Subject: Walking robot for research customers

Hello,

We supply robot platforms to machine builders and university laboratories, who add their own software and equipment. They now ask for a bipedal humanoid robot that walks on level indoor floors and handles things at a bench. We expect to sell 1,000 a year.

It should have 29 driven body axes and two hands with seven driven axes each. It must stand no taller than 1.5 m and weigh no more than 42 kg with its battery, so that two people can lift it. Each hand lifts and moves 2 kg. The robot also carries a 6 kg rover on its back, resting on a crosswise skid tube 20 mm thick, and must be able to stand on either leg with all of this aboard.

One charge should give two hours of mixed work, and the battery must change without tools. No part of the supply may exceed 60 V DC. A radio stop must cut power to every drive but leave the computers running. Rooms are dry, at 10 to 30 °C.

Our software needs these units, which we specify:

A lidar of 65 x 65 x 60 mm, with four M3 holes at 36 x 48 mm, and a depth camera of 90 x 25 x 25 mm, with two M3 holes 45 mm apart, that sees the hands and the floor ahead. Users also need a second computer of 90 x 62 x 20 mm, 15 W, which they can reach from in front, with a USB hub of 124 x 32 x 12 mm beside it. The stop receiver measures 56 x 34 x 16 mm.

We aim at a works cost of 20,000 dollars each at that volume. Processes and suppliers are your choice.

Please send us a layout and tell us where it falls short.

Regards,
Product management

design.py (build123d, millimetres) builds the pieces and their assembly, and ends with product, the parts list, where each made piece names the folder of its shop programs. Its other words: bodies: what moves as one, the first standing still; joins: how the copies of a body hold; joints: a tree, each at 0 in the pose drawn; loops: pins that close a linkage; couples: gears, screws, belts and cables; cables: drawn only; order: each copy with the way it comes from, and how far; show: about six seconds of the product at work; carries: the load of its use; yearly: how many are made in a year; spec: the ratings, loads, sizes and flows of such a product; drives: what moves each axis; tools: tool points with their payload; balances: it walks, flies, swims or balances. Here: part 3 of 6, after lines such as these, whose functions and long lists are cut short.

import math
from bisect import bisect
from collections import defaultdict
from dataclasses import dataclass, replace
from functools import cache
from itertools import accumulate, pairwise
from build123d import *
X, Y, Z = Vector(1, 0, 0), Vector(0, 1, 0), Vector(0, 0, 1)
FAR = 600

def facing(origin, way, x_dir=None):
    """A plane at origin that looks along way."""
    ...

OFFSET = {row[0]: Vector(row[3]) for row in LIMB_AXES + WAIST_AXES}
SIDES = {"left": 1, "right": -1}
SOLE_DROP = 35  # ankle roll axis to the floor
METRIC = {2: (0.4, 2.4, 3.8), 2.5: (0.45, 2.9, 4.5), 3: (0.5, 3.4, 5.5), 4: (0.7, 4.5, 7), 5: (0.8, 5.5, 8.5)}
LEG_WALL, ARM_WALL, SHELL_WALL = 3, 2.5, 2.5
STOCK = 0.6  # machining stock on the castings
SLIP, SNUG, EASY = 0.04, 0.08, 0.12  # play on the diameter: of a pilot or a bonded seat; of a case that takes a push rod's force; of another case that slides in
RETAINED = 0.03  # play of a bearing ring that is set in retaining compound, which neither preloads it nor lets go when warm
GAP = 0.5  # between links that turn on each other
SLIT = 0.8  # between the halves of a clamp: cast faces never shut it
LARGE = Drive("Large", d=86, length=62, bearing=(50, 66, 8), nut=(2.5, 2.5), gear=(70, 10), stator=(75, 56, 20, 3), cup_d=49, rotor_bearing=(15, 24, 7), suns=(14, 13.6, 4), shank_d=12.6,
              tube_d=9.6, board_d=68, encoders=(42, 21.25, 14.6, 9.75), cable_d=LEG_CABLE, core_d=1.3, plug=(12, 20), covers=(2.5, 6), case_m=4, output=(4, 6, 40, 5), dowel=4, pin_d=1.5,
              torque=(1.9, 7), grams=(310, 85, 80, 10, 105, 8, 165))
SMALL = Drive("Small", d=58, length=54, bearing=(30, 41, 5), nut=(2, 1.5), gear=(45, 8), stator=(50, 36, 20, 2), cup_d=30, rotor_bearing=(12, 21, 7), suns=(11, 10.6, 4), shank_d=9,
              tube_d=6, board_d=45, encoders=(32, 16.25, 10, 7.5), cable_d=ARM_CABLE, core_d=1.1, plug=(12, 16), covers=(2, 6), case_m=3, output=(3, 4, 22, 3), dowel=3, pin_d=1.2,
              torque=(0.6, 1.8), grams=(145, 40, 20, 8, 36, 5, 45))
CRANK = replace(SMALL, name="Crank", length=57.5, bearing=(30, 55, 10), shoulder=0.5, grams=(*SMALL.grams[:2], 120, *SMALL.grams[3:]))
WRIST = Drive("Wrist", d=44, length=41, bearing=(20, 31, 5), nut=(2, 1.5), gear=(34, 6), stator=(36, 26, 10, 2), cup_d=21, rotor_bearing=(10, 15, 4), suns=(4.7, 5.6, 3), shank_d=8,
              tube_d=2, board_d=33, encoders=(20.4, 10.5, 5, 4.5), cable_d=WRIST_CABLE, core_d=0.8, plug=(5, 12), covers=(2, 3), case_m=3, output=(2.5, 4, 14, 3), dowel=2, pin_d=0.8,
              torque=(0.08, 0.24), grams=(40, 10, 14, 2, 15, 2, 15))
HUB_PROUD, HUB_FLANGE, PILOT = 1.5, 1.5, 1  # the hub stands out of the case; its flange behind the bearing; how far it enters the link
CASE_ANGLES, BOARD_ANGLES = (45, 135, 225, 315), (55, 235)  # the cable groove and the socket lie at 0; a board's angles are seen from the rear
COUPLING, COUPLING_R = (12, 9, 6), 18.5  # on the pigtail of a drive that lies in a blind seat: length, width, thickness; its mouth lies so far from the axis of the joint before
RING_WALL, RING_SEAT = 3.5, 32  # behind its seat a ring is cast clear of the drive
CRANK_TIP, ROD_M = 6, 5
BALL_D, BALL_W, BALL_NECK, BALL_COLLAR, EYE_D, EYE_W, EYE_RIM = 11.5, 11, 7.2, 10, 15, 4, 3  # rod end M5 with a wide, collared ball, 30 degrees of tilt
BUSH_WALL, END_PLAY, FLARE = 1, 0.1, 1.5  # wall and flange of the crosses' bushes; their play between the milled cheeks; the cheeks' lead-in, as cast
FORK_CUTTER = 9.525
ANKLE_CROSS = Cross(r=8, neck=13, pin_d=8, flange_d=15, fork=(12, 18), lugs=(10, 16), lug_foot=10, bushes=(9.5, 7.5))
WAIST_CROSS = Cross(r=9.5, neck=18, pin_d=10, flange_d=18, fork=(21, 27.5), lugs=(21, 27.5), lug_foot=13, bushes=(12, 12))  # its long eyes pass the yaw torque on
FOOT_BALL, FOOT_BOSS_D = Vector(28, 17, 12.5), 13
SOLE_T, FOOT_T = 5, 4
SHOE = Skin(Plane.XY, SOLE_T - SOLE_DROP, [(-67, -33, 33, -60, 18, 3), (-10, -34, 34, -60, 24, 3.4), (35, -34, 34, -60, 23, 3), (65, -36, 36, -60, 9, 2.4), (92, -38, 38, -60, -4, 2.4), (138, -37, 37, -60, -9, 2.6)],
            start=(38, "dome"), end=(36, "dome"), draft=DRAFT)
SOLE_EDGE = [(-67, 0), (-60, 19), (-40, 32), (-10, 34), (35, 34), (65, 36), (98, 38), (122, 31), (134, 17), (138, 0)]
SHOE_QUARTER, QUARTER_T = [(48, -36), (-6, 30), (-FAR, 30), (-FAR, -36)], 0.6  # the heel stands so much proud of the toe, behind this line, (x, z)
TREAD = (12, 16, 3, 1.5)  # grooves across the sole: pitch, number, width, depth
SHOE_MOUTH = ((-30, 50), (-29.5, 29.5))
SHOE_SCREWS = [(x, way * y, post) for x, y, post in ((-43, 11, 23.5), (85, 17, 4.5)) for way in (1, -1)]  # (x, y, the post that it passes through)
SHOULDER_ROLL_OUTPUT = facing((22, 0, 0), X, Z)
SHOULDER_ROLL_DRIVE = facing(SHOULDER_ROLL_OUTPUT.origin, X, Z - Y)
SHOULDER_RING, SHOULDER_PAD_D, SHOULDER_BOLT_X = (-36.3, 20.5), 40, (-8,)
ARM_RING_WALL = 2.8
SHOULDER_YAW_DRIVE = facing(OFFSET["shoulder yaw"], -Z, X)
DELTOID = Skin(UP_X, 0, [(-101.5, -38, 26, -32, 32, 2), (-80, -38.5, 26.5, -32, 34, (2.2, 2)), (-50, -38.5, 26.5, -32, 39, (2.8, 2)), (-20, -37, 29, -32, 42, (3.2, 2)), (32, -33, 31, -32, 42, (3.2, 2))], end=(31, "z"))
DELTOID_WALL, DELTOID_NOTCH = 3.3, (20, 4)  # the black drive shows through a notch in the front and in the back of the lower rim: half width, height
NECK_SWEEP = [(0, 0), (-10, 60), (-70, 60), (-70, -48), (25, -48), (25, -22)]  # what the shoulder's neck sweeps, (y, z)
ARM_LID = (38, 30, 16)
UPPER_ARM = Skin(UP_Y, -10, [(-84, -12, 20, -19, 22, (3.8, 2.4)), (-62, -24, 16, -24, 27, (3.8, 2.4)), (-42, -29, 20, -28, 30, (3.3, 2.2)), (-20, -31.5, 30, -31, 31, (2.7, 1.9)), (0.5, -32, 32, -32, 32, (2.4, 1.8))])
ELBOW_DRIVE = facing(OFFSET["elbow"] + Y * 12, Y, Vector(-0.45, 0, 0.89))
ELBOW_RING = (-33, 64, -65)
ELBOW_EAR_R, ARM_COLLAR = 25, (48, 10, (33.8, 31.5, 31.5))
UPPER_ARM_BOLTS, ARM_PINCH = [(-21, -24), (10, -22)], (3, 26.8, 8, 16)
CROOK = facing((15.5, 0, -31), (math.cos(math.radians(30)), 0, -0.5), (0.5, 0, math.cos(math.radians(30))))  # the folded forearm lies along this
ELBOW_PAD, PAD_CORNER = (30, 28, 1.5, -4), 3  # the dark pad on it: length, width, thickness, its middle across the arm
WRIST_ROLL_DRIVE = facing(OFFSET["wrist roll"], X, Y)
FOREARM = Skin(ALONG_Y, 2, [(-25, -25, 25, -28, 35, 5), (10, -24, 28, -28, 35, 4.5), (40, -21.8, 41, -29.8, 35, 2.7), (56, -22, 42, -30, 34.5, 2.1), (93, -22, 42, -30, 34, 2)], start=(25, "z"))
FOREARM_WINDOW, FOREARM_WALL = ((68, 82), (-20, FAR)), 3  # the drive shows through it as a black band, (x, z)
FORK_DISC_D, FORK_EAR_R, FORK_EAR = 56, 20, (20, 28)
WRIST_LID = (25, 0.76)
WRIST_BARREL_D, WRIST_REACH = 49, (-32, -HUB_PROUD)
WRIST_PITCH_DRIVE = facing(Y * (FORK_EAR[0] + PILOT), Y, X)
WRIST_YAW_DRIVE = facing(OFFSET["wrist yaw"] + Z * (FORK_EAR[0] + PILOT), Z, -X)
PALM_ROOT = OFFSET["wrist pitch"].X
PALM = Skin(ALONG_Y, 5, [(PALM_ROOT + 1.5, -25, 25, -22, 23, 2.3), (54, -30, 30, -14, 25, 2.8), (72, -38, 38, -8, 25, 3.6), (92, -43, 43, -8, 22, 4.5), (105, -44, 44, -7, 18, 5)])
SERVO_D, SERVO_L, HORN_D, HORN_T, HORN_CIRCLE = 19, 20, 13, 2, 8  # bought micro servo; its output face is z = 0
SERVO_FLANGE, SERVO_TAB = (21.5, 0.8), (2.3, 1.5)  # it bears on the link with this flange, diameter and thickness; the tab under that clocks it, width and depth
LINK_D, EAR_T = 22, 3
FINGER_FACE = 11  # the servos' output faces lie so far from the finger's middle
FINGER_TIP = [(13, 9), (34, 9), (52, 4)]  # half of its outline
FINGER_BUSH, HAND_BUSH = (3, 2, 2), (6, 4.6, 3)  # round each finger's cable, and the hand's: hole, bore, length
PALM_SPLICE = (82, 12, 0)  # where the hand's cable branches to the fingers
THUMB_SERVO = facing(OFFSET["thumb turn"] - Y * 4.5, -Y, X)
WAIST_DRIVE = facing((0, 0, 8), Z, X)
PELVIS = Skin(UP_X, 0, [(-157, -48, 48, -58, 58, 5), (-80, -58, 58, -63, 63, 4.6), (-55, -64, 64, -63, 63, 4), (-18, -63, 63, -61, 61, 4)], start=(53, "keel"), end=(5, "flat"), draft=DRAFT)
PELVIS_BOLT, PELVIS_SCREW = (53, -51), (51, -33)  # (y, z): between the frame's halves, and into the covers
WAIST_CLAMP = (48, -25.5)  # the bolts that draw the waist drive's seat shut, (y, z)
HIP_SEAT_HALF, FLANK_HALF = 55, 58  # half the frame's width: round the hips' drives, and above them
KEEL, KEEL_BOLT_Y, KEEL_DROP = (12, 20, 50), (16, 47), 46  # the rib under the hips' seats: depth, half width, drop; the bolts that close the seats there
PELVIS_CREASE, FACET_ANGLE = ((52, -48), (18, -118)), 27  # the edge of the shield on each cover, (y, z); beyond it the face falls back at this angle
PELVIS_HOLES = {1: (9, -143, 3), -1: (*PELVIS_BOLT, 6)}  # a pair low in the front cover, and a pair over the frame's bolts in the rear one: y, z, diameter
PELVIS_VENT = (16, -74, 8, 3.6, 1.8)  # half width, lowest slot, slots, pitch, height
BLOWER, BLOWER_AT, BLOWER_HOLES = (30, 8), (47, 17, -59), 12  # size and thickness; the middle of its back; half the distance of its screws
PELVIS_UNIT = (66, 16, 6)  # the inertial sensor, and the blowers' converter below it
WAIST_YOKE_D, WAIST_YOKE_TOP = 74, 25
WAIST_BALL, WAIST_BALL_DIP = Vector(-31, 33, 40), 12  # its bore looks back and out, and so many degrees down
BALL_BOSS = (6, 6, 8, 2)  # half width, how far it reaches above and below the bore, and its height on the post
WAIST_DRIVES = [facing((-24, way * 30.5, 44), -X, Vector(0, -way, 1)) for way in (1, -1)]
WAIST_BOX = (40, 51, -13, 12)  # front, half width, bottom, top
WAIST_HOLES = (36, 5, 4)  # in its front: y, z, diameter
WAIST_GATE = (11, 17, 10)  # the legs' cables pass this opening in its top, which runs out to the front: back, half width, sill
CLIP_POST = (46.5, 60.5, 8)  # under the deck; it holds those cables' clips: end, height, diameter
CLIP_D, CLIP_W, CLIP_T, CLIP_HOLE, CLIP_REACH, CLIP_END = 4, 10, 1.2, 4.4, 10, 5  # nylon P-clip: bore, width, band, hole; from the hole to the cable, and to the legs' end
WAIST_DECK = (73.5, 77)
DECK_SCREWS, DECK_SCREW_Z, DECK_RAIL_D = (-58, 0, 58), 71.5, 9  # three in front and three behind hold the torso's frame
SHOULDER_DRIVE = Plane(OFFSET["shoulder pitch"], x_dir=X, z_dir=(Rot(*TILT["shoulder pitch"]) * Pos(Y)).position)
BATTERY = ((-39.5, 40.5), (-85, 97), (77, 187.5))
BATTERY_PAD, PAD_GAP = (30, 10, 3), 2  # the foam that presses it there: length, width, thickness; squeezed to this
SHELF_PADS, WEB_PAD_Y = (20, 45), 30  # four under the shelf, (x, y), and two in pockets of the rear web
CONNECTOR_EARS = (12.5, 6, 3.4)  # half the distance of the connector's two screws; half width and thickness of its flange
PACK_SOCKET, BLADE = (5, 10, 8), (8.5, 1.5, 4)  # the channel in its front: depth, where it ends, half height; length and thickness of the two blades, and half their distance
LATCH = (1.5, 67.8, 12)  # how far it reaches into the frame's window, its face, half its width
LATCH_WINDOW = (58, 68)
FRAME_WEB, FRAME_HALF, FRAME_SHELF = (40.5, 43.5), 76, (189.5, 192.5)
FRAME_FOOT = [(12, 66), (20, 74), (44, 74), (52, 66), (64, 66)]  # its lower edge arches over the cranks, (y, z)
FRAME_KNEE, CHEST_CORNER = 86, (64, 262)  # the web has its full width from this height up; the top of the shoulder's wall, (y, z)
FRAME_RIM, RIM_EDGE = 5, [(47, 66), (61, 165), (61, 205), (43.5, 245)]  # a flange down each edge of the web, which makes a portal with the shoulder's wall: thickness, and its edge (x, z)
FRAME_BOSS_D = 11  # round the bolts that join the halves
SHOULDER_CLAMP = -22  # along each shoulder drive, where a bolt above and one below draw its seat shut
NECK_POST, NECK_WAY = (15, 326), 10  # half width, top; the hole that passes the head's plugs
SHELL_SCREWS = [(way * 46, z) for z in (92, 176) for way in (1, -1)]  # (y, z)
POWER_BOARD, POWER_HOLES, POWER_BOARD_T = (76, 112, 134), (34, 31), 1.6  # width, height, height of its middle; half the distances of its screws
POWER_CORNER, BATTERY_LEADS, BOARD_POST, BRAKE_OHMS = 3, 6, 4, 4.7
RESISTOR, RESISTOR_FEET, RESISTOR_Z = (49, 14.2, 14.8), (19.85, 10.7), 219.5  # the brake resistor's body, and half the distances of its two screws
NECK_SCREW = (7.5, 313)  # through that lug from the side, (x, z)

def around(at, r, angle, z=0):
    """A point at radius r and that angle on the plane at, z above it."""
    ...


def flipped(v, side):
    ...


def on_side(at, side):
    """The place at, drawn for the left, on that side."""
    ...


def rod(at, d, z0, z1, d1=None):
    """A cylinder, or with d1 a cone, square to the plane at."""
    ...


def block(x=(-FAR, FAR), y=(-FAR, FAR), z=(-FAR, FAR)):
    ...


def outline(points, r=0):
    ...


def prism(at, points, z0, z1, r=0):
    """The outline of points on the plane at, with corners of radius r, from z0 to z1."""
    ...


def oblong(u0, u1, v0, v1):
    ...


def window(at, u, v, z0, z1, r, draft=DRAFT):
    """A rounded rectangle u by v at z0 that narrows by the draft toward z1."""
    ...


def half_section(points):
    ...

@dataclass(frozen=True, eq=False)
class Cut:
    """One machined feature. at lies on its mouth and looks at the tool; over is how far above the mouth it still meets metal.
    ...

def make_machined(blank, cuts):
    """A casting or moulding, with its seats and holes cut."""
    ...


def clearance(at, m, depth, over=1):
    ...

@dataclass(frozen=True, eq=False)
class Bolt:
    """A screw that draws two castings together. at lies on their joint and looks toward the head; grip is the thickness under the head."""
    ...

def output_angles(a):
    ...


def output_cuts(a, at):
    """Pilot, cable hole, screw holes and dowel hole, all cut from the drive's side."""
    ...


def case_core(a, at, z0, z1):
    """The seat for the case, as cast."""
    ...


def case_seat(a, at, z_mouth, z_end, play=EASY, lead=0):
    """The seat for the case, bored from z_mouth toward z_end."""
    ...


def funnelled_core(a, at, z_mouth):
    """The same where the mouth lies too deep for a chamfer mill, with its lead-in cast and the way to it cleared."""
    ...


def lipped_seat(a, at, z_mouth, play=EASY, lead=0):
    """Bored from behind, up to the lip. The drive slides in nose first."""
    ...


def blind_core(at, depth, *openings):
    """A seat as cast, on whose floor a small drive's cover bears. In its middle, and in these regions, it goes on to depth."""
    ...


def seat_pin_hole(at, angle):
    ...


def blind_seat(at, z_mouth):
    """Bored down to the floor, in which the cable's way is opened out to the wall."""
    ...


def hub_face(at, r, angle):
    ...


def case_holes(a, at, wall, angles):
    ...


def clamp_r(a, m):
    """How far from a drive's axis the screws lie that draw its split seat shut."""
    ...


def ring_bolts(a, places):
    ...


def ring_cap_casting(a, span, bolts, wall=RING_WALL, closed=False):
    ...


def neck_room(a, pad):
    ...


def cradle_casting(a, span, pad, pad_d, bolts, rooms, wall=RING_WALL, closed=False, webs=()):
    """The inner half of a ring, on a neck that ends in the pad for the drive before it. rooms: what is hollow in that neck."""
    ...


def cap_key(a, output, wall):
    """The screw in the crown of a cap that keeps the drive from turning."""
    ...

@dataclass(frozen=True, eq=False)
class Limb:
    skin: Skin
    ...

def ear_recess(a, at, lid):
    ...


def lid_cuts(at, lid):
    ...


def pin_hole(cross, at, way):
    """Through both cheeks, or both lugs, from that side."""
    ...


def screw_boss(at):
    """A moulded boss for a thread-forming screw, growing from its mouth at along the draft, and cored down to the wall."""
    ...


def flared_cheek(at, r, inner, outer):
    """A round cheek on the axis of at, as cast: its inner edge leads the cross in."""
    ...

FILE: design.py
def roll_lugs(c, floor, z):
    """The two lugs that carry a cross on its roll pin at height z."""
    (inner, outer), lugs = c.lugs, []
    for at in (facing((0, 0, z), X * way, Y * way) for way in (1, -1)):
        shape = lambda less: [(less - c.lug_foot, floor - z), (c.lug_foot - less, floor - z), (c.r - less, 0), (less - c.r, 0)]
        sections = [(at.offset(x) * outline(shape(less))).outer_wire() for x, less in ((inner - STOCK, FLARE), (inner - STOCK + FLARE, 0), (outer, 0))]
        lugs += [Solid.make_loft(sections, ruled=True), flared_cheek(at, c.r, inner, outer)]
    return lugs


def lug_cuts(c, z, depth):
    """The lugs' inner faces, milled so deep, and the hole for the roll pin."""
    faces = Cut("slot", facing((0, 0, z + c.r), Z, Y), 2 * c.lugs[0], depth, length=2 * c.lug_foot + 2 * FORK_CUTTER, cutter=FORK_CUTTER)
    return [faces, pin_hole(c, Z * z, -X)]


# ======================================================================== Foot


def footprint(inset):
    """The outline of the sole, so much smaller all round."""
    (x0, _), (x1, _) = SOLE_EDGE[0], SOLE_EDGE[-1]
    shrink = lambda x: x0 + inset + (x - x0) * (x1 - x0 - 2 * inset) / (x1 - x0)
    half = [(shrink(x), y * (1 - inset / 34)) for x, y in SOLE_EDGE]
    return half + [(x, -y) for x, y in half[-2:0:-1]]


def footprint_face(inset, z):
    return Face(Wire([Edge.make_spline([Vector(x, y, z) for x, y in footprint(inset)], periodic=True)]))


def make_sole():
    pitch, count, width, depth = TREAD
    with BuildPart() as sole:
        loft([footprint_face(0.3, 0), footprint_face(0, SOLE_T)], ruled=True)
        with BuildSketch(Plane.XZ):
            with Locations(((SOLE_EDGE[0][0] + SOLE_EDGE[-1][0]) / 2, 0)), GridLocations(pitch, 0, count, 1):
                Trapezoid(width, depth, 80, align=(Align.CENTER, Align.MIN))
        extrude(amount=50, both=True, mode=Mode.SUBTRACT)
    return sole.part


FOOT_FLOOR = SOLE_T - SOLE_DROP
FOOT_TOP = FOOT_FLOOR + FOOT_T
FOOT_POST = FOOT_BALL.Y - BALL_W / 2
SHOE_MOUTHS = [facing((x, y, FOOT_TOP + post), Z) for x, y, post in SHOE_SCREWS]


def foot_plate_casting():
    post = [(FOOT_BALL.X - 7, FOOT_TOP), (FOOT_BALL.X + 14, FOOT_TOP), (FOOT_BALL.X + FOOT_BOSS_D / 2, FOOT_BALL.Z), (FOOT_BALL.X - FOOT_BOSS_D / 2, FOOT_BALL.Z)]
    ribs = [(-43, FOOT_TOP), (118, FOOT_TOP), (60, FOOT_TOP + 12), (-20, FOOT_TOP + 12)]
    with BuildPart() as plate:
        extrude(footprint_face(5, FOOT_FLOOR), FOOT_T, dir=Z)
        add([*roll_lugs(ANKLE_CROSS, FOOT_TOP, 0), prism(Plane.XZ, post, -FOOT_POST, FOOT_POST), rod(facing((FOOT_BALL.X, 0, FOOT_BALL.Z), Y), FOOT_BOSS_D, -FOOT_POST, FOOT_POST)])
        add([prism(Plane.XZ, ribs, y - 1.5, y + 1.5) for y in (-10.5, 10.5)])
        add([rod(at, 9, FOOT_TOP - at.origin.Z, 0, 6.4) for at in SHOE_MOUTHS])
    return plate.part


SHOE_SEATS = [facing((x, y, FOOT_FLOOR + 2.6), -Z) for x, y, _ in SHOE_SCREWS]
FOOT_CUTS = [*lug_cuts(ANKLE_CROSS, 0, 2 * ANKLE_CROSS.r + 1), Cut("tap", facing((FOOT_BALL.X, FOOT_POST, FOOT_BALL.Z), Y), ROD_M, 2 * FOOT_POST + 1.7),
             *(Cut("plunge", seat.offset(2.6), 6.35, 2.6) for seat in SHOE_SEATS), *(clearance(seat, 3, mouth.origin.Z - seat.origin.Z, over=0.2) for seat, mouth in zip(SHOE_SEATS, SHOE_MOUTHS))]


def make_foot_plate():
    return make_machined(foot_plate_casting(), FOOT_CUTS)


def make_shoe():
    with BuildPart() as shoe:
        add(SHOE.body(side=1), clean=False)
        add(SHOE.body(-QUARTER_T, 1) & prism(Plane.XZ, SHOE_QUARTER, -FAR, FAR) & block(z=(SHOE.mid, FAR)), clean=False)
        add(SHOE.body(SHELL_WALL, 1).cut(*(screw_boss(at) for at in SHOE_MOUTHS)), mode=Mode.SUBTRACT, clean=False)
        add(window(Plane.XY, *SHOE_MOUTH, 30, -12, 18), mode=Mode.SUBTRACT, clean=False)
    return shoe.part


# ======================================================================== Shoulder

SHOULDER_BOLTS = ring_bolts(SMALL, SHOULDER_BOLT_X)
SHOULDER_PAD = facing(-OFFSET["shoulder roll"], Y, Z)

SHOULDER_SEAT = case_seat(SMALL, SHOULDER_ROLL_DRIVE, -HUB_PROUD, -HUB_PROUD - RING_SEAT - GAP, play=0)
SHOULDER_CRADLE_CUTS = [SHOULDER_SEAT, *output_cuts(SMALL, SHOULDER_PAD), *(bolt.thread() for bolt in SHOULDER_BOLTS)]
SHOULDER_CAP_CUTS = [SHOULDER_SEAT, *(bolt.hole() for bolt in SHOULDER_BOLTS), *cap_key(SMALL, SHOULDER_ROLL_OUTPUT, ARM_RING_WALL)]


def shoulder_cradle_casting():
    return cradle_casting(SMALL, SHOULDER_RING, SHOULDER_PAD, SHOULDER_PAD_D, SHOULDER_BOLTS, [neck_room(SMALL, SHOULDER_PAD)], ARM_RING_WALL, closed=True)


def make_shoulder_cradle():
    return make_machined(shoulder_cradle_casting(), SHOULDER_CRADLE_CUTS)


def shoulder_cap_casting():
    return ring_cap_casting(SMALL, SHOULDER_RING, SHOULDER_BOLTS, ARM_RING_WALL, closed=True)


def make_shoulder_cap():
    return make_machined(shoulder_cap_casting(), SHOULDER_CAP_CUTS)


# ======================================================================== Deltoid and forearm: each has an ear on one drive and a socket for the next

DELTOID_SOCKET, FOREARM_SOCKET = SMALL.length + 3 * GAP, SMALL.length + GAP
DELTOID_WAY, FOREARM_WAY = (-2.6, 9.5), (-13.5, 2)  # for their cables: across y, and across z
DELTOID_ROOF, FOREARM_ROOF = 35.5, 30.8  # the outer walls of those ways, by x and by y
DELTOID_THROAT, FOREARM_THROAT = 188, 10  # the angle at which each leaves the room under its lid
DELTOID_CORE = blind_core(SHOULDER_YAW_DRIVE, DELTOID_SOCKET, block(x=(-FAR, SHOULDER_ROLL_OUTPUT.origin.X - PILOT), y=(-FAR, NECK_SWEEP[-1][0])), block(y=DELTOID_WAY))
FOREARM_CORE = blind_core(WRIST_ROLL_DRIVE, FOREARM_SOCKET, block(y=(-FAR, ELBOW_DRIVE.origin.Y - PILOT)), block(z=FOREARM_WAY))
DELTOID_PIN, FOREARM_PIN = seat_pin_hole(SHOULDER_YAW_DRIVE, 270), seat_pin_hole(WRIST_ROLL_DRIVE, 330)


def deltoid_hollows():
    """What opens to the rear: the room in which the shoulder turns, and the cable's way."""
    back, top = SHOULDER_ROLL_OUTPUT.origin.X - PILOT, OFFSET["shoulder yaw"].Z + DELTOID_SOCKET
    return [rod(Plane.YZ, SMALL.d + 19, -FAR, back), prism(Plane.YZ, NECK_SWEEP, -FAR, back), block(x=(-FAR, back), z=(-20, FAR)), block(x=(0, DELTOID_ROOF), y=DELTOID_WAY, z=(top, -16.5))]


def outward(at, angle, r=0, z=0):
    """The plane at, turned so that its x points out along that angle, and moved r along it and z up."""
    return Plane(around(at, r, angle, z), x_dir=around(at, 1, angle) - at.origin, z_dir=at.z_dir)


def lid_throat(at, angle):
    """From the room under a lid to the cable's way: the plug passes it, into the coupling."""
    half = COUPLING[1] / 2 + GAP
    return prism(outward(at, angle), oblong(0, COUPLING_R - 0.3, -half, half), SMALL.output[3], 60)


def deltoid_recess():
    return [ear_recess(SMALL, SHOULDER_ROLL_OUTPUT, ARM_LID), lid_throat(SHOULDER_ROLL_OUTPUT, DELTOID_THROAT)]


def deltoid_casting():
    (half, height), middle = DELTOID_NOTCH, OFFSET["shoulder yaw"].Y
    with BuildPart() as deltoid:
        add(DELTOID.body(), clean=False)
        add([*deltoid_hollows(), DELTOID_CORE], mode=Mode.SUBTRACT, clean=False)
        add([*deltoid_recess(), block(y=(middle - half, middle + half), z=(-FAR, DELTOID.rows[0][0] + height))], mode=Mode.SUBTRACT, clean=False)
    return deltoid.part


DELTOID_CUTS = [*blind_seat(SHOULDER_YAW_DRIVE, -HUB_PROUD), DELTOID_PIN, *output_cuts(SMALL, SHOULDER_ROLL_OUTPUT), *lid_cuts(SHOULDER_ROLL_OUTPUT, ARM_LID),
                *case_holes(SMALL, SHOULDER_YAW_DRIVE, DELTOID_WALL, CASE_ANGLES)]


def make_deltoid():
    return make_machined(deltoid_casting(), DELTOID_CUTS)


ELBOW_OUTPUT = facing(Y * ELBOW_DRIVE.origin.Y, Y, X)
FOREARM_LID = (*ARM_LID[:2], 20)
DELTOID_COUPLING = outward(SHOULDER_ROLL_OUTPUT, DELTOID_THROAT, COUPLING_R, DELTOID_ROOF - SHOULDER_ROLL_OUTPUT.origin.X - COUPLING[2] / 2)
FOREARM_COUPLING = outward(ELBOW_OUTPUT, FOREARM_THROAT, COUPLING_R, FOREARM_ROOF - ELBOW_OUTPUT.origin.Y - COUPLING[2] / 2)


def forearm_hollows():
    """What opens to the inner side: the room for the elbow, and the cable's way."""
    ear, back = ELBOW_OUTPUT.origin.Y - PILOT, OFFSET["wrist roll"].X - FOREARM_SOCKET
    return [block(x=(-FAR, back), y=(-FAR, ear)), block(x=(16.5, back), y=(0, FOREARM_ROOF), z=FOREARM_WAY)]


def forearm_recess():
    return [ear_recess(SMALL, ELBOW_OUTPUT, FOREARM_LID), lid_throat(ELBOW_OUTPUT, FOREARM_THROAT)]


def forearm_casting():
    with BuildPart() as forearm:
        add(FOREARM.body(), clean=False)
        add([*forearm_hollows(), FOREARM_CORE, block(x=FOREARM_WINDOW[0], z=FOREARM_WINDOW[1])], mode=Mode.SUBTRACT, clean=False)
        add(forearm_recess(), mode=Mode.SUBTRACT, clean=False)
    return forearm.part


FOREARM_CUTS = [*blind_seat(WRIST_ROLL_DRIVE, FOREARM.rows[-1][0] - OFFSET["wrist roll"].X), FOREARM_PIN, *output_cuts(SMALL, ELBOW_OUTPUT), *lid_cuts(ELBOW_OUTPUT, FOREARM_LID),
                *case_holes(SMALL, WRIST_ROLL_DRIVE, FOREARM_WALL, CASE_ANGLES)]


def make_forearm():
    return make_machined(forearm_casting(), FOREARM_CUTS)


# ======================================================================== Upper arm

ARM_LINK = Limb(UPPER_ARM, SMALL, ARM_WALL, ELBOW_DRIVE, ELBOW_RING, ELBOW_EAR_R, [(22, -16), (62, 4), (62, 90), (-90, 90), (-90, -60), (-20, -60)], ARM_COLLAR, ARM_PINCH, UPPER_ARM_BOLTS, (135, 225), crook=CROOK)


def make_pad(length, width, thick):
    with BuildPart() as pad:
        with BuildSketch():
            RectangleRounded(length, width, PAD_CORNER)
        extrude(amount=thick)
    return pad.part


# ======================================================================== Wrist

FORK_FOOT = Plane.YZ
FORK_HEAD = Plane(WRIST_PITCH_DRIVE.origin + OFFSET["wrist pitch"], x_dir=X, z_dir=Y)
FORK_FACE = FORK_HEAD.offset(FORK_EAR[1] - FORK_HEAD.origin.Y)


def wrist_fork_casting():
    """A disc on one output, and an ear on the next."""
    reach, (inner, outer) = OFFSET["wrist pitch"].X, FORK_EAR
    with BuildPart(mode=Mode.PRIVATE) as ear:
        add([block((-PILOT, reach), FORK_EAR, (-FORK_EAR_R, FORK_EAR_R)), rod(Plane.XZ.shift_origin((reach, 0, 0)), 2 * FORK_EAR_R, -outer, -inner)])
        chamfer(ear.faces().sort_by(Axis.Y)[-1].edges().filter_by(lambda edge: edge.center().X > 0), 4)
    with BuildPart() as fork:
        revolve(Plane.YZ * half_section([(0, -PILOT), (FORK_DISC_D / 2, -PILOT), (FORK_DISC_D / 2, 9, 1.5), (FORK_DISC_D / 2 - 3.5, 9), (FORK_DISC_D / 2 - 7, 3), (0, 3)]), Axis.X)
        add(ear.part)
    return fork.part


WRIST_FORK_CUTS = [*output_cuts(SMALL, FORK_FOOT), Cut("bore", FORK_FACE, WRIST_LID[0] + 0.3, WRIST_LID[1], over=0.5),
                   Cut("bore", FORK_FACE, 21, FORK_EAR[1] - FORK_HEAD.origin.Y - WRIST.output[3], over=0.5), *output_cuts(WRIST, FORK_HEAD)]


def make_wrist_lid():
    with BuildPart() as lid:
        with BuildSketch():
            Circle(WRIST_LID[0] / 2)
        extrude(amount=WRIST_LID[1])
    return lid.part


def make_wrist_fork():
    return make_machined(wrist_fork_casting(), WRIST_FORK_CUTS)


WRIST_WALL = (WRIST_BARREL_D - WRIST.d) / 2
WRIST_SCREWS = ((WRIST_PITCH_DRIVE, (135, 225)), (WRIST_YAW_DRIVE, (135, 225)))


def wrist_cores():
    return [funnelled_core(WRIST, at, WRIST_REACH[0]) for at, _ in WRIST_SCREWS]


def wrist_block_casting():
    """Two barrels at right angles, for the pitch and the yaw drive."""
    span = OFFSET["wrist yaw"].X
    web = Solid.make_loft([(Plane.YZ.offset(x) * outline(oblong(*y, *z), 5)).outer_wire() for x, y, z in ((8, (-11, 19.5), (-19.5, 19.5)), (span - 8, (-19.5, 19.5), (-11, 19.5)))], ruled=True)
    with BuildPart() as wrist:
        add([web, *(rod(at, WRIST_BARREL_D, *WRIST_REACH) for at, _ in WRIST_SCREWS)])
        add(wrist_cores(), mode=Mode.SUBTRACT)
    return wrist.part


WRIST_BLOCK_CUTS = [cut for at, angles in WRIST_SCREWS for cut in (lipped_seat(WRIST, at, WRIST_REACH[0]), *case_holes(WRIST, at, WRIST_WALL, angles))]


def make_wrist_block():
    return make_machined(wrist_block_casting(), WRIST_BLOCK_CUTS)


# ======================================================================== Hand

HAND_FORK = Plane(X * PALM_ROOT, x_dir=-X, z_dir=Y)  # the wrist's fork, turned round
PALM_HUB, PALM_HUB_D = Plane(X * PALM_ROOT, x_dir=Z, z_dir=-X), SMALL.hub_d + 2 * STOCK
FINGERS = {"index": 1, "middle": -1}  # the side on which each has its ears


def make_servo_case():
    r, well, floor, flange, (width, depth) = (SERVO_D - SLIP) / 2, HORN_D / 2 + 0.1, -HORN_T - 3.1, SERVO_FLANGE[0] / 2, SERVO_TAB
    top = SERVO_FLANGE[1] - 1
    with BuildPart() as case:
        revolve(half_section([(0, floor), (well, floor), (well, top), (flange, top), (flange, -1), (r, -1), (r, -HORN_T - SERVO_L, 0.5), (0, -HORN_T - SERVO_L)]), Axis.Z)
        add(block((r - 1, flange - 0.4), (-width / 2, width / 2), (-1 - depth, -1)))
    return case.part


def tab_notch(at, depth):
    half = SERVO_TAB[0] / 2 + 0.15
    return prism(at, oblong(0, SERVO_D / 2 + 2.5, -half, half), -depth, 0)


def horn_screws(at, z=0):
    return [Plane(around(at, HORN_CIRCLE / 2, k, z), x_dir=at.x_dir, z_dir=at.z_dir) for k in (90, 270)]


def make_servo_horn():
    with BuildPart() as horn:
        add(rod(Plane.XY, HORN_D, -HORN_T - 3, 0))
        add([rod(at, 2, -HORN_T - 2.5, 0) for at in horn_screws(Plane.XY)], mode=Mode.SUBTRACT)
    return horn.part


def horn_holes(at):
    return [clearance(seat, 2, EAR_T) for seat in horn_screws(at, EAR_T)]


def servo_seat(at):
    return Cut("ream", at.offset(-HORN_T + 1), SERVO_D, SERVO_L + 2)


FINGER_SERVOS = [facing((x, 0, FINGER_FACE), Z, X * way) for x, way in ((0, 1), (OFFSET["index tip"].X, -1))]


def link_notches():
    return [tab_notch(at, SERVO_TAB[1] + 1.2) for at in FINGER_SERVOS]


def finger_link_casting():
    """Two servos side by side: one turns the link on its root, the other turns the tip."""
    span, low, high = OFFSET["index tip"].X, FINGER_FACE - HORN_T - SERVO_L, FINGER_FACE - 1
    with BuildPart() as link:
        with BuildSketch(Plane.XY.offset(low)):
            SlotCenterPoint((span / 2, 0), (span, 0), LINK_D)
            with Locations((0, 0), (span, 0)):
                Circle(SERVO_D / 2 - 0.5, mode=Mode.SUBTRACT)
        extrude(amount=high - low)
        with BuildSketch(Plane.XY.offset(low)):
            with Locations((span / 2, 0)):
                RectangleRounded(span - LINK_D - 1, LINK_D - 4, 3)
        extrude(amount=high - low - 2, mode=Mode.SUBTRACT)
        add(block((0, span), (-1.2, 1.2), (low, low + 8)), mode=Mode.SUBTRACT)  # for the servos' leads
        add(link_notches(), mode=Mode.SUBTRACT)
    return link.part


FINGER_LINK_CUTS = [servo_seat(at) for at in FINGER_SERVOS]


def make_finger_link():
    return make_machined(finger_link_casting(), FINGER_LINK_CUTS)


def finger_tip_casting():
    """An ear on the servo's horn, and a hollow tip. It bends toward -y or +y alike."""
    low, high = FINGER_FACE - HORN_T - SERVO_L, FINGER_FACE + EAR_T
    shape = [(x, -y) for x, y in FINGER_TIP] + FINGER_TIP[::-1]
    with BuildPart() as tip:
        add([prism(Plane.XY, shape, low, high, r=2.5), rod(Plane.XY, 18, FINGER_FACE, high), block((0, 16), (-9, 9), (FINGER_FACE, high))])
        add(prism(Plane.XY, [(15, -7), (34, -7), (50, -2.5), (50, 2.5), (34, 7), (15, 7)], low, high - EAR_T, r=1.5), mode=Mode.SUBTRACT)
    return tip.part


FINGER_TIP_CUTS = horn_holes(FINGER_SERVOS[0])


def make_finger_tip():
    return make_machined(finger_tip_casting(), FINGER_TIP_CUTS)


def finger_pads(way):
    """On the link and on the tip, on that side of y."""
    start, end = (Vector(x, way * y) for x, y in FINGER_TIP[1:])
    return facing((OFFSET["index tip"].X / 2, way * LINK_D / 2, 0), Y * way), facing((start + end) / 2, Z.cross(end - start) * way, end - start)


THUMB_PAD = Plane(THUMB_SERVO.origin - OFFSET["thumb turn"], x_dir=X, z_dir=-Y)
THUMB_EAR = facing(OFFSET["thumb root"] + Z * FINGER_FACE, Z, -Y)


def thumb_base_casting():
    y, high = THUMB_PAD.origin.Y, FINGER_FACE + EAR_T
    with BuildPart() as base:
        add([rod(THUMB_PAD, 18, 0, EAR_T), block((-9, 9), (y - EAR_T, y), (0, high)), block((-9, 9), (OFFSET["thumb root"].Y, y), (FINGER_FACE, high)), rod(THUMB_EAR, 18, 0, EAR_T)])
    return base.part


THUMB_BASE_CUTS = [*(Cut("plunge", seat, 4.763, 1.6) for seat in horn_screws(THUMB_PAD, EAR_T)), *horn_holes(THUMB_PAD), *horn_holes(THUMB_EAR)]


def make_thumb_base():
    return make_machined(thumb_base_casting(), THUMB_BASE_CUTS)


PALM_EARS = [facing(OFFSET[f"{name} root"] + Z * way * FINGER_FACE, Z * way, X) for name, way in FINGERS.items()]
PALM_FACE = -3.5  # the flat inner side, over which the thumb swings
PALM_BOLTS = [Bolt(facing((88, PALM.mid, way * 24), -Y), 3, 4, 10) for way in (1, -1)]


def palm_casting():
    """The back of the hand, with the hub for the wrist, the thumb's servo and an ear for each finger."""
    knuckle = PALM.rows[-1][0]
    ears = [shape for at in PALM_EARS for shape in (rod(at, 18, 0, EAR_T), prism(at, oblong(knuckle - at.origin.X - 6, 0, -9, 9), 0, EAR_T))]
    with BuildPart() as palm:
        add(PALM.body(side=1), clean=False)
        keep = [block(x=(-FAR, PALM_ROOT + 10)), block(x=(knuckle - 2, FAR)), rod(THUMB_SERVO, SERVO_D + 4, -FAR, 0), *(bolt.boss(FAR) for bolt in PALM_BOLTS)]
        add(PALM.body(2, 1).cut(*keep), mode=Mode.SUBTRACT, clean=False)
        hub = [rod(PALM_HUB, PALM_HUB_D, -10, 0), block((PALM.rows[0][0], PALM_ROOT + 10), (0, PALM.mid + 1), (-PALM_HUB_D / 2, PALM_HUB_D / 2))]
        add([*ears, *hub, rod(THUMB_SERVO, SERVO_D + 4, -12, -1)], clean=False)
        add(rod(THUMB_SERVO, SERVO_D - 1, -HORN_T - SERVO_L - 0.5, 0), mode=Mode.SUBTRACT, clean=False)
        add(tab_notch(THUMB_SERVO, SERVO_L - 1), mode=Mode.SUBTRACT, clean=False)  # also for that servo's leads
    return palm.part


HAND_WAY, THUMB_WAY = facing((PALM_SPLICE[0], 24.5, 0), Y), facing((96, PALM_FACE, 0), -Y)  # where cables pass the walls
FINGER_WAYS = [facing((PALM.rows[-1][0], 9, 12 * way), X) for way in FINGERS.values()]
PALM_WAYS = [Cut("drill", HAND_WAY, HAND_BUSH[0], 5.5, over=2), *(Cut("drill", at, FINGER_BUSH[0], 3) for at in FINGER_WAYS)]
PALM_CUTS = [Cut("spigot", PALM_HUB, SMALL.pilot_d - RETAINED, PILOT + 0.3), *(Cut("tap", hub_face(PALM_HUB, SMALL.output[2] / 2, k), 3, 6.2) for k in output_angles(SMALL)), Cut("drill", PALM_HUB, 6, 11), *PALM_WAYS,
             Cut("bore", THUMB_SERVO.offset(-1), SERVO_D, SERVO_L + 1.5, over=0.5), *(hole for at in PALM_EARS for hole in horn_holes(at)), *(bolt.thread() for bolt in PALM_BOLTS)]


def make_palm():
    return make_machined(palm_casting(), PALM_CUTS)


def palm_cover_openings():
    """For the hub, the fingers' ears and the thumb's servo."""
    r = PALM_HUB_D / 2 + 0.2
    hub = [rod(PALM_HUB, 2 * r, -10.2, 1), block(x=(0, PALM_ROOT + 10.2), y=(0, FAR), z=(-r, r))]
    return [*hub, *(prism(at, oblong(-24, 0, -9.3, 9.3), -0.3, 9) for at in PALM_EARS), rod(THUMB_SERVO, SERVO_D + 4.4, -FAR, THUMB_SERVO.origin.Y - PALM_FACE)]


def palm_cover_casting():
    with BuildPart() as cover:
        add(PALM.body(side=-1) - block(x=(PALM_ROOT + 12, FAR), y=(-FAR, PALM_FACE)), clean=False)
        keep = [block(x=(-FAR, PALM_ROOT + 14)), block(x=(PALM.rows[-1][0] - 2, FAR)), block(y=(-FAR, PALM_FACE + 2)), *(rod(bolt.at, bolt.boss_d + 2, 0, FAR) for bolt in PALM_BOLTS)]
        add(PALM.body(2, -1).cut(*keep), mode=Mode.SUBTRACT, clean=False)
        add([*palm_cover_openings(), *(bolt.head_room() for bolt in PALM_BOLTS)], mode=Mode.SUBTRACT, clean=False)
    return cover.part


PALM_COVER_CUTS = [*(bolt.hole() for bolt in PALM_BOLTS), Cut("drill", THUMB_WAY, FINGER_BUSH[0], 3)]


def make_palm_cover():
    return make_machined(palm_cover_casting(), PALM_COVER_CUTS)


# ======================================================================== Pelvis: two like halves clamp the three drives, and are slit from each other all round

PELVIS_BOLTS = [Bolt(facing((0, way * y, z), X * way), 4, 10, 20) for y, z in (PELVIS_BOLT, WAIST_CLAMP) for way in (1, -1)]
KEEL_BOLTS = [Bolt(facing((0, way * y, OFFSET["hip pitch"].Z - KEEL_DROP), X * way), 3, KEEL[0], 20) for y in KEEL_BOLT_Y for way in (1, -1)]
PELVIS_POST = 24
HIP_DRIVES = [facing((0, way * OFFSET["hip pitch"].Y, OFFSET["hip pitch"].Z), Y * way, X) for way in (1, -1)]
PELVIS_CASES = [(WAIST_DRIVE, (45, 315)), *((at, (0,)) for at in HIP_DRIVES)]  # the screws of the front half


def blower_screws(way):
    x, y, z = BLOWER_AT
    return [facing((x, way * (y + BLOWER_HOLES), z + k * BLOWER_HOLES), X) for k in (1, -1)]


def pelvis_rooms():
    """For the three drives, and the window through which air and cables reach them."""
    hips, floor = facing((0, 0, OFFSET["hip pitch"].Z), Y), OFFSET["hip pitch"].Z
    return [rod(hips, LARGE.d - 2 * STOCK, -FAR, FAR), rod(hips, LARGE.d + 0.6, -22, 22), case_core(LARGE, WAIST_DRIVE, -40, FAR), rod(WAIST_DRIVE, LARGE.d + 0.6, floor - WAIST_DRIVE.origin.Z, -40),
            block(y=(-18, 18), z=(-79, -46))]


def pelvis_frame_casting():
    outer = LARGE.d + 2 * RING_WALL
    hips, floor = facing((0, 0, OFFSET["hip pitch"].Z), Y), OFFSET["hip pitch"].Z
    flanks = [prism(Plane.YZ, [(way * 40, -27), (way * 56, -27), (way * FLANK_HALF, -58), (way * 40, -62)], 0, 10, r=3) for way in (1, -1)]
    posts = [rod(facing((0, way * PELVIS_SCREW[0], PELVIS_SCREW[1]), X), 8, 0, PELVIS_POST) for way in (1, -1)]
    posts += [rod(at, 6, -BLOWER_AT[0], 0) for way in (1, -1) for at in blower_screws(way)]
    keel = [(0, floor), (KEEL[0], floor), (KEEL[0], floor - KEEL[2] + 1), (KEEL[0] - 3, floor - KEEL[2]), (0, floor - KEEL[2])]
    with BuildPart() as frame:
        add([rod(hips, outer, -HIP_SEAT_HALF, HIP_SEAT_HALF), rod(Plane.XY, outer - 1, floor + 9, WAIST_DRIVE.origin.Z - HUB_PROUD), *flanks, *posts])
        add([prism(Plane.XZ, keel, -KEEL[1], KEEL[1]), *(rod(facing(bolt.at.origin, X), bolt.boss_d, 0, bolt.grip) for bolt in KEEL_BOLTS[2:] + PELVIS_BOLTS[2:])])
        add([*pelvis_rooms(), block(x=(-FAR, SLIT / 2)), *(bolt.head_room() for bolt in (*KEEL_BOLTS[::2], PELVIS_BOLTS[2]))], mode=Mode.SUBTRACT)
    return frame.part


PELVIS_FRAME_CUTS = [case_seat(LARGE, WAIST_DRIVE, -HUB_PROUD, -43, play=0), *(case_seat(LARGE, at, FLANK_HALF - OFFSET["hip pitch"].Y, -43, play=0) for at in HIP_DRIVES),
                     *(hole for at, angles in PELVIS_CASES for hole in case_holes(LARGE, at, RING_WALL - 0.5 * (at is WAIST_DRIVE), angles)),
                     *(bolt.hole() for bolt in KEEL_BOLTS[::2]), *(Cut("tap", facing(bolt.at.origin, -X), 3, 9) for bolt in KEEL_BOLTS[1::2]),
                     *(bolt.hole() for bolt in PELVIS_BOLTS[::2]), *(Cut("tap", facing(bolt.at.origin, -X), 4, 12) for bolt in PELVIS_BOLTS[1::2]),
                     *(Cut("tap", at, 2, 5) for way in (1, -1) for at in blower_screws(way)),
                     *(Cut("tap", facing((PELVIS_POST, way * PELVIS_SCREW[0], PELVIS_SCREW[1]), X), 3, 8) for way in (1, -1))]


def make_pelvis_frame():
    return make_machined(pelvis_frame_casting(), PELVIS_FRAME_CUTS)


def screw_well(at, bore=6.6, hole=METRIC[3][1], depth=60):
    """A moulded well for a screw's head that reaches down to at: its outside, and its inside with the hole."""
    grow = 2 * depth * math.tan(math.radians(1))
    return rod(at, bore + 4, 0, depth, bore + 4 + grow), [rod(at, bore, SHELL_WALL, depth, bore + grow), rod(at, hole, -1, SHELL_WALL + 1)]


def pelvis_screws(side):
    return [facing((side * PELVIS_POST, way * PELVIS_SCREW[0], PELVIS_SCREW[1]), X * side) for way in (1, -1)]


def slots(half, low, count, pitch, height, outside, inside, middle=0):
    """A row of air slots through a wall that looks along x."""
    return [window(Plane.YZ, (middle - half, middle + half), (low + k * pitch, low + k * pitch + height), outside, inside, 0.4, 0.6) for k in range(count)]


def pelvis_openings(side):
    """For the hips and the waist. Their edges lean away from the parting."""
    r, z, waist = LARGE.d / 2 + RING_WALL + 1.5, OFFSET["hip pitch"].Z, LARGE.d / 2 + RING_WALL + 0.5
    return [rod(facing((-side * 1.5, 0, z), Y), 2 * r + 1.5, -FAR, FAR), rod(Plane.XY.shift_origin((-side * 1.5, 0, 0)), 2 * waist + 2, -26, 0)]


def pelvis_vents(side):
    y, z, d = PELVIS_HOLES[side]
    holes = [rod(facing((0, way * y, z), X * side), d, 20, 70, d + 1) for way in (1, -1)]
    return holes + (slots(*PELVIS_VENT, -66, -54) if side < 0 else [])


def pelvis_body(wall, side):
    """With a facet on each side of the shield."""
    facets, face = [], PELVIS.rows[1][4] - 1
    for way in (1, -1):
        top, foot = (Vector(side * face, way * y, z) for y, z in PELVIS_CREASE)
        outward = (top - foot).cross(X).normalized() * way
        lean = math.radians(FACET_ANGLE)
        facets.append(rod(facing(top, X * side * math.cos(lean) + outward * math.sin(lean)), FAR, -wall, 50))
    return PELVIS.body(wall, side).cut(*facets)


def make_pelvis_cover(side):
    """side: 1 in front, -1 behind, where the blowers draw their air."""
    wells = [screw_well(at) for at in pelvis_screws(side)]
    with BuildPart() as cover:
        add(pelvis_body(0, side), clean=False)
        add(pelvis_body(SHELL_WALL, side).cut(*(outside for outside, _ in wells)), mode=Mode.SUBTRACT, clean=False)
        add([*pelvis_openings(side), *pelvis_vents(side), *(hole for _, holes in wells for hole in holes)], mode=Mode.SUBTRACT, clean=False)
    return cover.part


def make_blower():
    """Bought."""
    size, thick = BLOWER
    with BuildPart() as blower:
        with BuildSketch():
            RectangleRounded(size, size, 3)
            with GridLocations(2 * BLOWER_HOLES, 2 * BLOWER_HOLES, 2, 2):
                Circle(1.2, mode=Mode.SUBTRACT)
        extrude(amount=thick)
        with BuildSketch(Plane.XY.offset(thick)):
            Circle(size * 0.36)
            Circle(size * 0.2, mode=Mode.SUBTRACT)
        extrude(amount=1 - thick, mode=Mode.SUBTRACT)
    return blower.part


def make_unit(size, holes=(), d=3.4, foot=3):
    """A bought unit in a plain case, on z = 0, with a hole through a foot at each of holes."""
    with BuildPart() as unit:
        with BuildSketch():
            RectangleRounded(*size[:2], min(3, min(size[:2]) / 4))
        extrude(amount=size[2])
        for at in (Plane((*hole, 0)) for hole in holes):
            add([rod(at, d, -1, foot + 1), rod(at, 1.9 * d, foot, FAR)], mode=Mode.SUBTRACT)
    return unit.part


def corners(u, v):
    return [(i * u, k * v) for i in (1, -1) for k in (1, -1)]


def make_pelvis_unit():
    return make_unit(PELVIS_UNIT, [(way * (BLOWER_AT[1] + BLOWER_HOLES), 0) for way in (1, -1)], 2.4, 2)


# ======================================================================== Waist

WAIST_OUTPUT = facing(WAIST_DRIVE.origin, Z, X)
WAIST_POSTS = [facing((WAIST_BALL.X, way * WAIST_BALL.Y, WAIST_BALL.Z), (-1, way, 0), Z) for way in (1, -1)]
WAIST_SEATS = [Plane(at.location * Rot(0, -WAIST_BALL_DIP, 0)).offset(-BALL_W / 2) for at in WAIST_POSTS]
POST_FACE = -BALL_W / 2 - BALL_BOSS[3]


def waist_yoke_casting():
    """A dish on the yaw output, with lugs for the cross and a post for each rod."""
    r, floor, top = WAIST_YOKE_D / 2, WAIST_DRIVE.origin.Z, WAIST_YOKE_TOP
    plate = floor + LARGE.output[3]
    (half, above, below, _), foot = BALL_BOSS, plate - WAIST_BALL.Z - 1
    posts = [prism(at, [(foot, -9), (-6, -6.5), (6.5, -half - 0.3), (6.5, half + 0.3), (-6, 6.5), (foot, 9)], POST_FACE - 10, POST_FACE) for at in WAIST_POSTS]
    posts += [prism(at, oblong(-below, above, -half, half), -4, 0) for at in WAIST_SEATS]
    with BuildPart() as yoke:
        revolve(half_section([(0, floor - PILOT), (r, floor - PILOT), (r, top - 4), (r - 3, top), (r - 5, top), (r - 6, plate), (0, plate)]), Axis.Z)
        add([*roll_lugs(WAIST_CROSS, plate, OFFSET["waist roll"].Z), *posts])
    return yoke.part


WAIST_LUG_HEIGHT = OFFSET["waist roll"].Z + WAIST_CROSS.r - WAIST_DRIVE.origin.Z - LARGE.output[3]
WAIST_YOKE_CUTS = [*output_cuts(LARGE, WAIST_OUTPUT), *lug_cuts(WAIST_CROSS, OFFSET["waist roll"].Z, WAIST_LUG_HEIGHT), *(Cut("tap", at, ROD_M, 15) for at in WAIST_SEATS)]


def make_waist_yoke():
    return make_machined(waist_yoke_casting(), WAIST_YOKE_CUTS)


WAIST_CHEEK_R, WAIST_SEAT_END = WAIST_CROSS.r + 2, -30
CLIP_SEAT = facing((CLIP_POST[0], 0, CLIP_POST[1]), X, Y)
CLIP_PLACES = [outward(CLIP_SEAT, angle, z=2 * CLIP_T * k) for k, angle in enumerate((0, 180))]  # back to back under one screw: left, right
WAIST_CASES = [(at, ((3, [side]), (4, [up]))) for at, side, up in zip(WAIST_DRIVES, (135, 225), (45, 315))]  # wall and angle of a screw from the side, and of one through the deck


def waist_hollow():
    """Under the dark box, and open behind."""
    front, half, _, top = WAIST_BOX
    return prism(Plane.XY, oblong(-60, front - 3, 3 - half, half - 3), -FAR, top - 1, r=13)


def waist_well():
    """It cores out the thick place between the seats"""
    return rod(facing((0, 0, 21), X), 10, -FAR, 2)


def waist_cores():
    return [funnelled_core(CRANK, at, WAIST_SEAT_END) for at in WAIST_DRIVES]

def deck_screws(x):
    return [facing((x, y, DECK_SCREW_Z), X * x) for y in DECK_SCREWS]


def waist_housing_casting():
    """It holds the two drives that tilt the torso, and has the fork for the cross in a dark box below them."""
    (front, half, bottom, top), (gate, wide, sill) = WAIST_BOX, WAIST_GATE
    back, web, r, (inner, outer) = WAIST_DRIVES[0].origin.X + HUB_PROUD, FRAME_WEB[0], WAIST_CHEEK_R, WAIST_CROSS.fork
    rake = prism(Plane.XZ, [(12, bottom - 1), (front + 1, bottom - 1), (front + 1, -7), (28, -7)], -FAR, FAR)
    side = [(FLARE - r, inner - STOCK), (r - FLARE, inner - STOCK), (r, inner - STOCK + FLARE), (r, outer), (-r, outer), (-r, inner - STOCK + FLARE)]
    cheeks = [shape for way in (1, -1) for shape in (prism(Plane.XY, [(x, way * y) for x, y in side], 0, top), flared_cheek(facing((0, 0, 0), Y * way), r, inner, outer))]
    with BuildPart() as housing:
        add(prism(Plane.XY, oblong(-60, front, -half, half), bottom, top + 8, r=16))
        add([waist_hollow(), rake, block(x=(-FAR, back)), prism(Plane.XY, oblong(gate, FAR, -wide, wide), sill, FAR, r=4)], mode=Mode.SUBTRACT)
        add([*cheeks, *(rod(at, SMALL.d + 6, WAIST_SEAT_END, -HUB_PROUD) for at in WAIST_DRIVES), block((back, 6), (-12, 12), (top, WAIST_DECK[1]))])
        add([block((-web, web), (-DECK_SCREWS[-1], DECK_SCREWS[-1]), WAIST_DECK), block((back, 6), (-DECK_SCREWS[-1], DECK_SCREWS[-1]), (56, WAIST_DECK[1]))])
        add([*(rod(at, DECK_RAIL_D, -2 * web, 0) for at in deck_screws(web)), rod(CLIP_SEAT, CLIP_POST[2], -CLIP_POST[0], 0), block((0, web), (-2, 2), (CLIP_POST[1], DECK_SCREW_Z))])
        add([*waist_cores(), waist_well(), block(z=(WAIST_DECK[1], FAR))], mode=Mode.SUBTRACT)
    return housing.part


WAIST_FORK = Cut("slot", facing(-Z * WAIST_CHEEK_R, -Z, -X), 2 * WAIST_CROSS.fork[0], 2 * WAIST_CHEEK_R - 1, length=2 * WAIST_CHEEK_R + 2 * FORK_CUTTER, cutter=FORK_CUTTER)
WAIST_HOUSING_CUTS = [*(lipped_seat(CRANK, at, WAIST_SEAT_END, SNUG) for at in WAIST_DRIVES), *(hole for at, screws in WAIST_CASES for screw in screws for hole in case_holes(CRANK, at, *screw)), WAIST_FORK,
                      *(Cut("drill", facing(Y * way * WAIST_BOX[1], Y * way), WAIST_CROSS.pin_d + 2, 4) for way in (1, -1)),  # to press the pin in and out
                      pin_hole(WAIST_CROSS, Vector(), Y), Cut("tap", CLIP_SEAT, 4, 9),
                      *(Cut("drill", facing((WAIST_BOX[0], way * WAIST_HOLES[0], WAIST_HOLES[1]), X), WAIST_HOLES[2], 6) for way in (1, -1)),
                      *(Cut("tap", at, 4, 12) for way in (1, -1) for at in deck_screws(way * FRAME_WEB[0]))]


def make_waist_housing():
    return make_machined(waist_housing_casting(), WAIST_HOUSING_CUTS)


def make_cable_clip():
    """Bought, and drawn shut: the screw's hole is z, and the cable runs along y."""
    r = CLIP_D / 2 + CLIP_T
    with BuildPart() as clip:
        with BuildSketch(Plane.XZ):
            Polygon(*oblong(-CLIP_END, CLIP_REACH, 0, 2 * CLIP_T), align=None)
            with Locations((CLIP_REACH, r)):
                Circle(r)
                Circle(CLIP_D / 2, mode=Mode.SUBTRACT)
        extrude(amount=CLIP_W / 2, both=True)
        Cylinder(CLIP_HOLE / 2, 2 * r, mode=Mode.SUBTRACT)
    return clip.part


# ======================================================================== Torso: two like halves hold the battery and clamp the shoulder drives; they meet on six faced pads

SHOULDER_DRIVES = [SHOULDER_DRIVE, Plane(Vector(0, -SHOULDER_DRIVE.origin.Y, SHOULDER_DRIVE.origin.Z), x_dir=-X, z_dir=Vector(0, -SHOULDER_DRIVE.z_dir.Y, SHOULDER_DRIVE.z_dir.Z))]
SHOULDER_CASES = [(SHOULDER_DRIVES[0], (45, 315)), (SHOULDER_DRIVES[1], (135, 225))]
FRAME_BOLTS = [Bolt(facing((0, way * y, z), X * way), 4, 8, 16) for y, z in ((36, 196.5), (44, 260), (10.5, 300)) for way in (1, -1)]
SHOULDER_CLAMPS = [Bolt(facing(flipped(around(SHOULDER_DRIVE, clamp_r(SMALL, 4), k, SHOULDER_CLAMP), side), X * way), 4, 8, 16) for k in (90, 270) for side, way in SIDES.items()]
TORSO_BOLTS, FRAME_PADS = FRAME_BOLTS + SHOULDER_CLAMPS, [(bolt, round(bolt.at.z_dir.X)) for bolt in FRAME_BOLTS]
CONNECTOR_SCREWS = [facing((FRAME_WEB[1], 0, POWER_BOARD[2] + way * CONNECTOR_EARS[0]), X) for way in (1, -1)]
NECK_SCREWS = [facing((way * NECK_SCREW[0], NECK_POST[0], NECK_SCREW[1]), Y) for way in (1, -1)]
RESISTOR_SCREWS = [facing((FRAME_WEB[1], way * RESISTOR_FEET[1], RESISTOR_Z + way * RESISTOR_FEET[0]), X) for way in (1, -1)]


def power_holes(x):
    return [facing((x, i * POWER_HOLES[0], POWER_BOARD[2] + k * POWER_HOLES[1]), X * x) for i in (1, -1) for k in (1, -1)]


def chest_slope(less):
    (_, face), (post, _) = FRAME_WEB, NECK_POST
    return prism(Plane.XZ, [(-FAR, 0), (face - less, 0), (face - less, 245), (post - less, 282), (post - less, FAR), (-FAR, FAR)], -FAR, FAR)


def chest_outline(less):
    (post, top), half, above = NECK_POST, FRAME_HALF - less, FRAME_SHELF[1]
    side = [(half, above - 3 + less), tuple(v - less for v in CHEST_CORNER), (post + 10 - less, 270 - less), (post - less, 284 - less / 3), (post - less, top - 7 * less)]
    return prism(Plane.YZ, side + [(-y, z) for y, z in side[::-1]], -bool(less), FRAME_WEB[1] + less, r=2)


def barrel_windows():
    """The front wall is left open over the seats of the shoulder drives."""
    return [prism(facing(at.origin, X, at.z_dir), oblong(-44, 0, *sorted((-way * (SMALL.d / 2 + 3), way * SMALL.d))), 0, FAR) & chest_outline(3) for at, way in zip(SHOULDER_DRIVES, (1, -1))]


def shoulder_rooms():
    return [shape for at in SHOULDER_DRIVES for shape in (case_core(SMALL, at, -30, 60), rod(at, SMALL.d + 0.6, -SMALL.length - 1, -30))]


def neck_way():
    return rod(Plane.XY, NECK_WAY, NECK_POST[1] - 21.5, FAR)


def web_pads(side):
    """The floor of each pocket in the front (1) or the rear (-1) web."""
    floor = PAD_GAP - BATTERY[0][0]
    return [facing((side * floor, way * WEB_PAD_Y, POWER_BOARD[2]), -X * side, Z) for way in (1, -1)]


def web_openings():
    """For the battery's connector and its latches, and the pockets for its pads."""
    (_, end, half), z, middle, (length, width, _) = PACK_SOCKET, POWER_BOARD[2], sum(BATTERY[2]) / 2, BATTERY_PAD
    spans = [((-end, end + BLADE[0] + 1), (z - half, z + half)), *((sorted(way * y for y in LATCH_WINDOW), (middle - LATCH[2] - 2, middle + LATCH[2] + 2)) for way in (1, -1))]
    pockets = [prism(at, oblong(-length / 2 - GAP, length / 2 + GAP, -width / 2 - GAP, width / 2 + GAP), 0, PAD_GAP, r=PAD_CORNER) for at in web_pads(1)]
    return [*(prism(Plane.YZ, oblong(*y, *z), 0, FAR, r=2) for y, z in spans), *pockets]


def frame_rims():
    """They follow the web's edge, and then the shoulder's wall."""
    web, (low, high) = FRAME_WEB[0], (RIM_EDGE[0][1], RIM_EDGE[-1][1])
    edge = [FRAME_FOOT[-1], (FRAME_HALF, FRAME_KNEE), (FRAME_HALF, FRAME_SHELF[0])]
    band = [*edge, CHEST_CORNER, tuple(v - 3 for v in CHEST_CORNER), (FRAME_HALF - 3, FRAME_SHELF[1]), *((y - FRAME_RIM, z) for y, z in edge[::-1])]
    side = prism(Plane.XZ, [(web, low), *RIM_EDGE, (web, high)], -FAR, FAR)
    return [prism(Plane.YZ, [(way * y, z) for y, z in band], 0, FAR) & side for way in (1, -1)]


def torso_frame_casting():
    (web, face), half, (shelf, above) = FRAME_WEB, FRAME_HALF, FRAME_SHELF
    plate = [(y * way, z) for way in (-1, 1) for y, z in (*FRAME_FOOT, (half, FRAME_KNEE), (half, above))[::way]]
    windows = [*web_openings(), *(prism(Plane.YZ, oblong(way * 21, way * 37, 206, 240), 20, FAR, r=6) for way in (1, -1))]
    with BuildPart() as frame:
        add((chest_outline(0) & chest_slope(0)).cut(chest_outline(3) & chest_slope(3), *barrel_windows()))
        add([prism(Plane.YZ, plate, web, face), block((0, face), (-half, half), (shelf, above)), *(rod(at, SMALL.d + 6, -44, -HUB_PROUD) & block(x=(0, FAR)) for at in SHOULDER_DRIVES)])
        add([prism(facing(at.origin, X, at.z_dir), oblong(-44, -26, *sorted((way * 26, way * 44))), 0, 15) & chest_outline(1) & block(x=(0, FAR)) for at, way in zip(SHOULDER_DRIVES, (1, -1))])
        add([*(rod(facing(bolt.at.origin, X), FRAME_BOSS_D, 0, face) & chest_slope(0) for bolt in FRAME_BOLTS), *(rod(at, 7, -1, BOARD_POST) for at in power_holes(face)), *(rod(facing((face, y, z), X), 9, -1, 6) for y, z in SHELL_SCREWS)])
        add([*(rod(at, 7, -6, -1) for at in RESISTOR_SCREWS), *frame_rims(), *(rod(facing(bolt.at.origin, X), bolt.boss_d, 0, bolt.grip) for bolt in SHOULDER_CLAMPS)])
        add(block(x=(-FAR, SLIT / 2)), mode=Mode.SUBTRACT)
        add([bolt.pad(way, SLIT, FRAME_BOSS_D) for bolt, way in FRAME_PADS])
        add([*windows, *shoulder_rooms(), *(rod(facing(bolt.at.origin, X), 7.8, bolt.grip, FAR if bolt in FRAME_BOLTS else 30) for bolt in TORSO_BOLTS), neck_way()], mode=Mode.SUBTRACT)
    return frame.part


TORSO_FRAME_CUTS = [*(case_seat(SMALL, at, -HUB_PROUD, -31, play=0) for at in SHOULDER_DRIVES), *(hole for at, angles in SHOULDER_CASES for hole in case_holes(SMALL, at, 3, angles)),
                    *(bolt.spot_face(way) for bolt, way in FRAME_PADS), *(bolt.hole() for bolt in TORSO_BOLTS[::2]), *(Cut("tap", facing(bolt.at.origin, -X), 4, 10) for bolt in TORSO_BOLTS[1::2]),
                    *(Cut("tap", at, 3, 4.2) for at in CONNECTOR_SCREWS),
                    *(clearance(at, 4, 3) for at in deck_screws(FRAME_WEB[1])), *(Cut("tap", at.offset(BOARD_POST), 3, 8.5) for at in power_holes(FRAME_WEB[1])),
                    *(Cut("tap", facing((FRAME_WEB[1] + 6, y, z), X), 4, 10.5) for y, z in SHELL_SCREWS), *(Cut("tap", at, 3, 7.2) for at in RESISTOR_SCREWS),
                    *(Cut("tap", Plane(on_side(NECK_SCREWS[0], side)), 4, 12) for side in SIDES)]
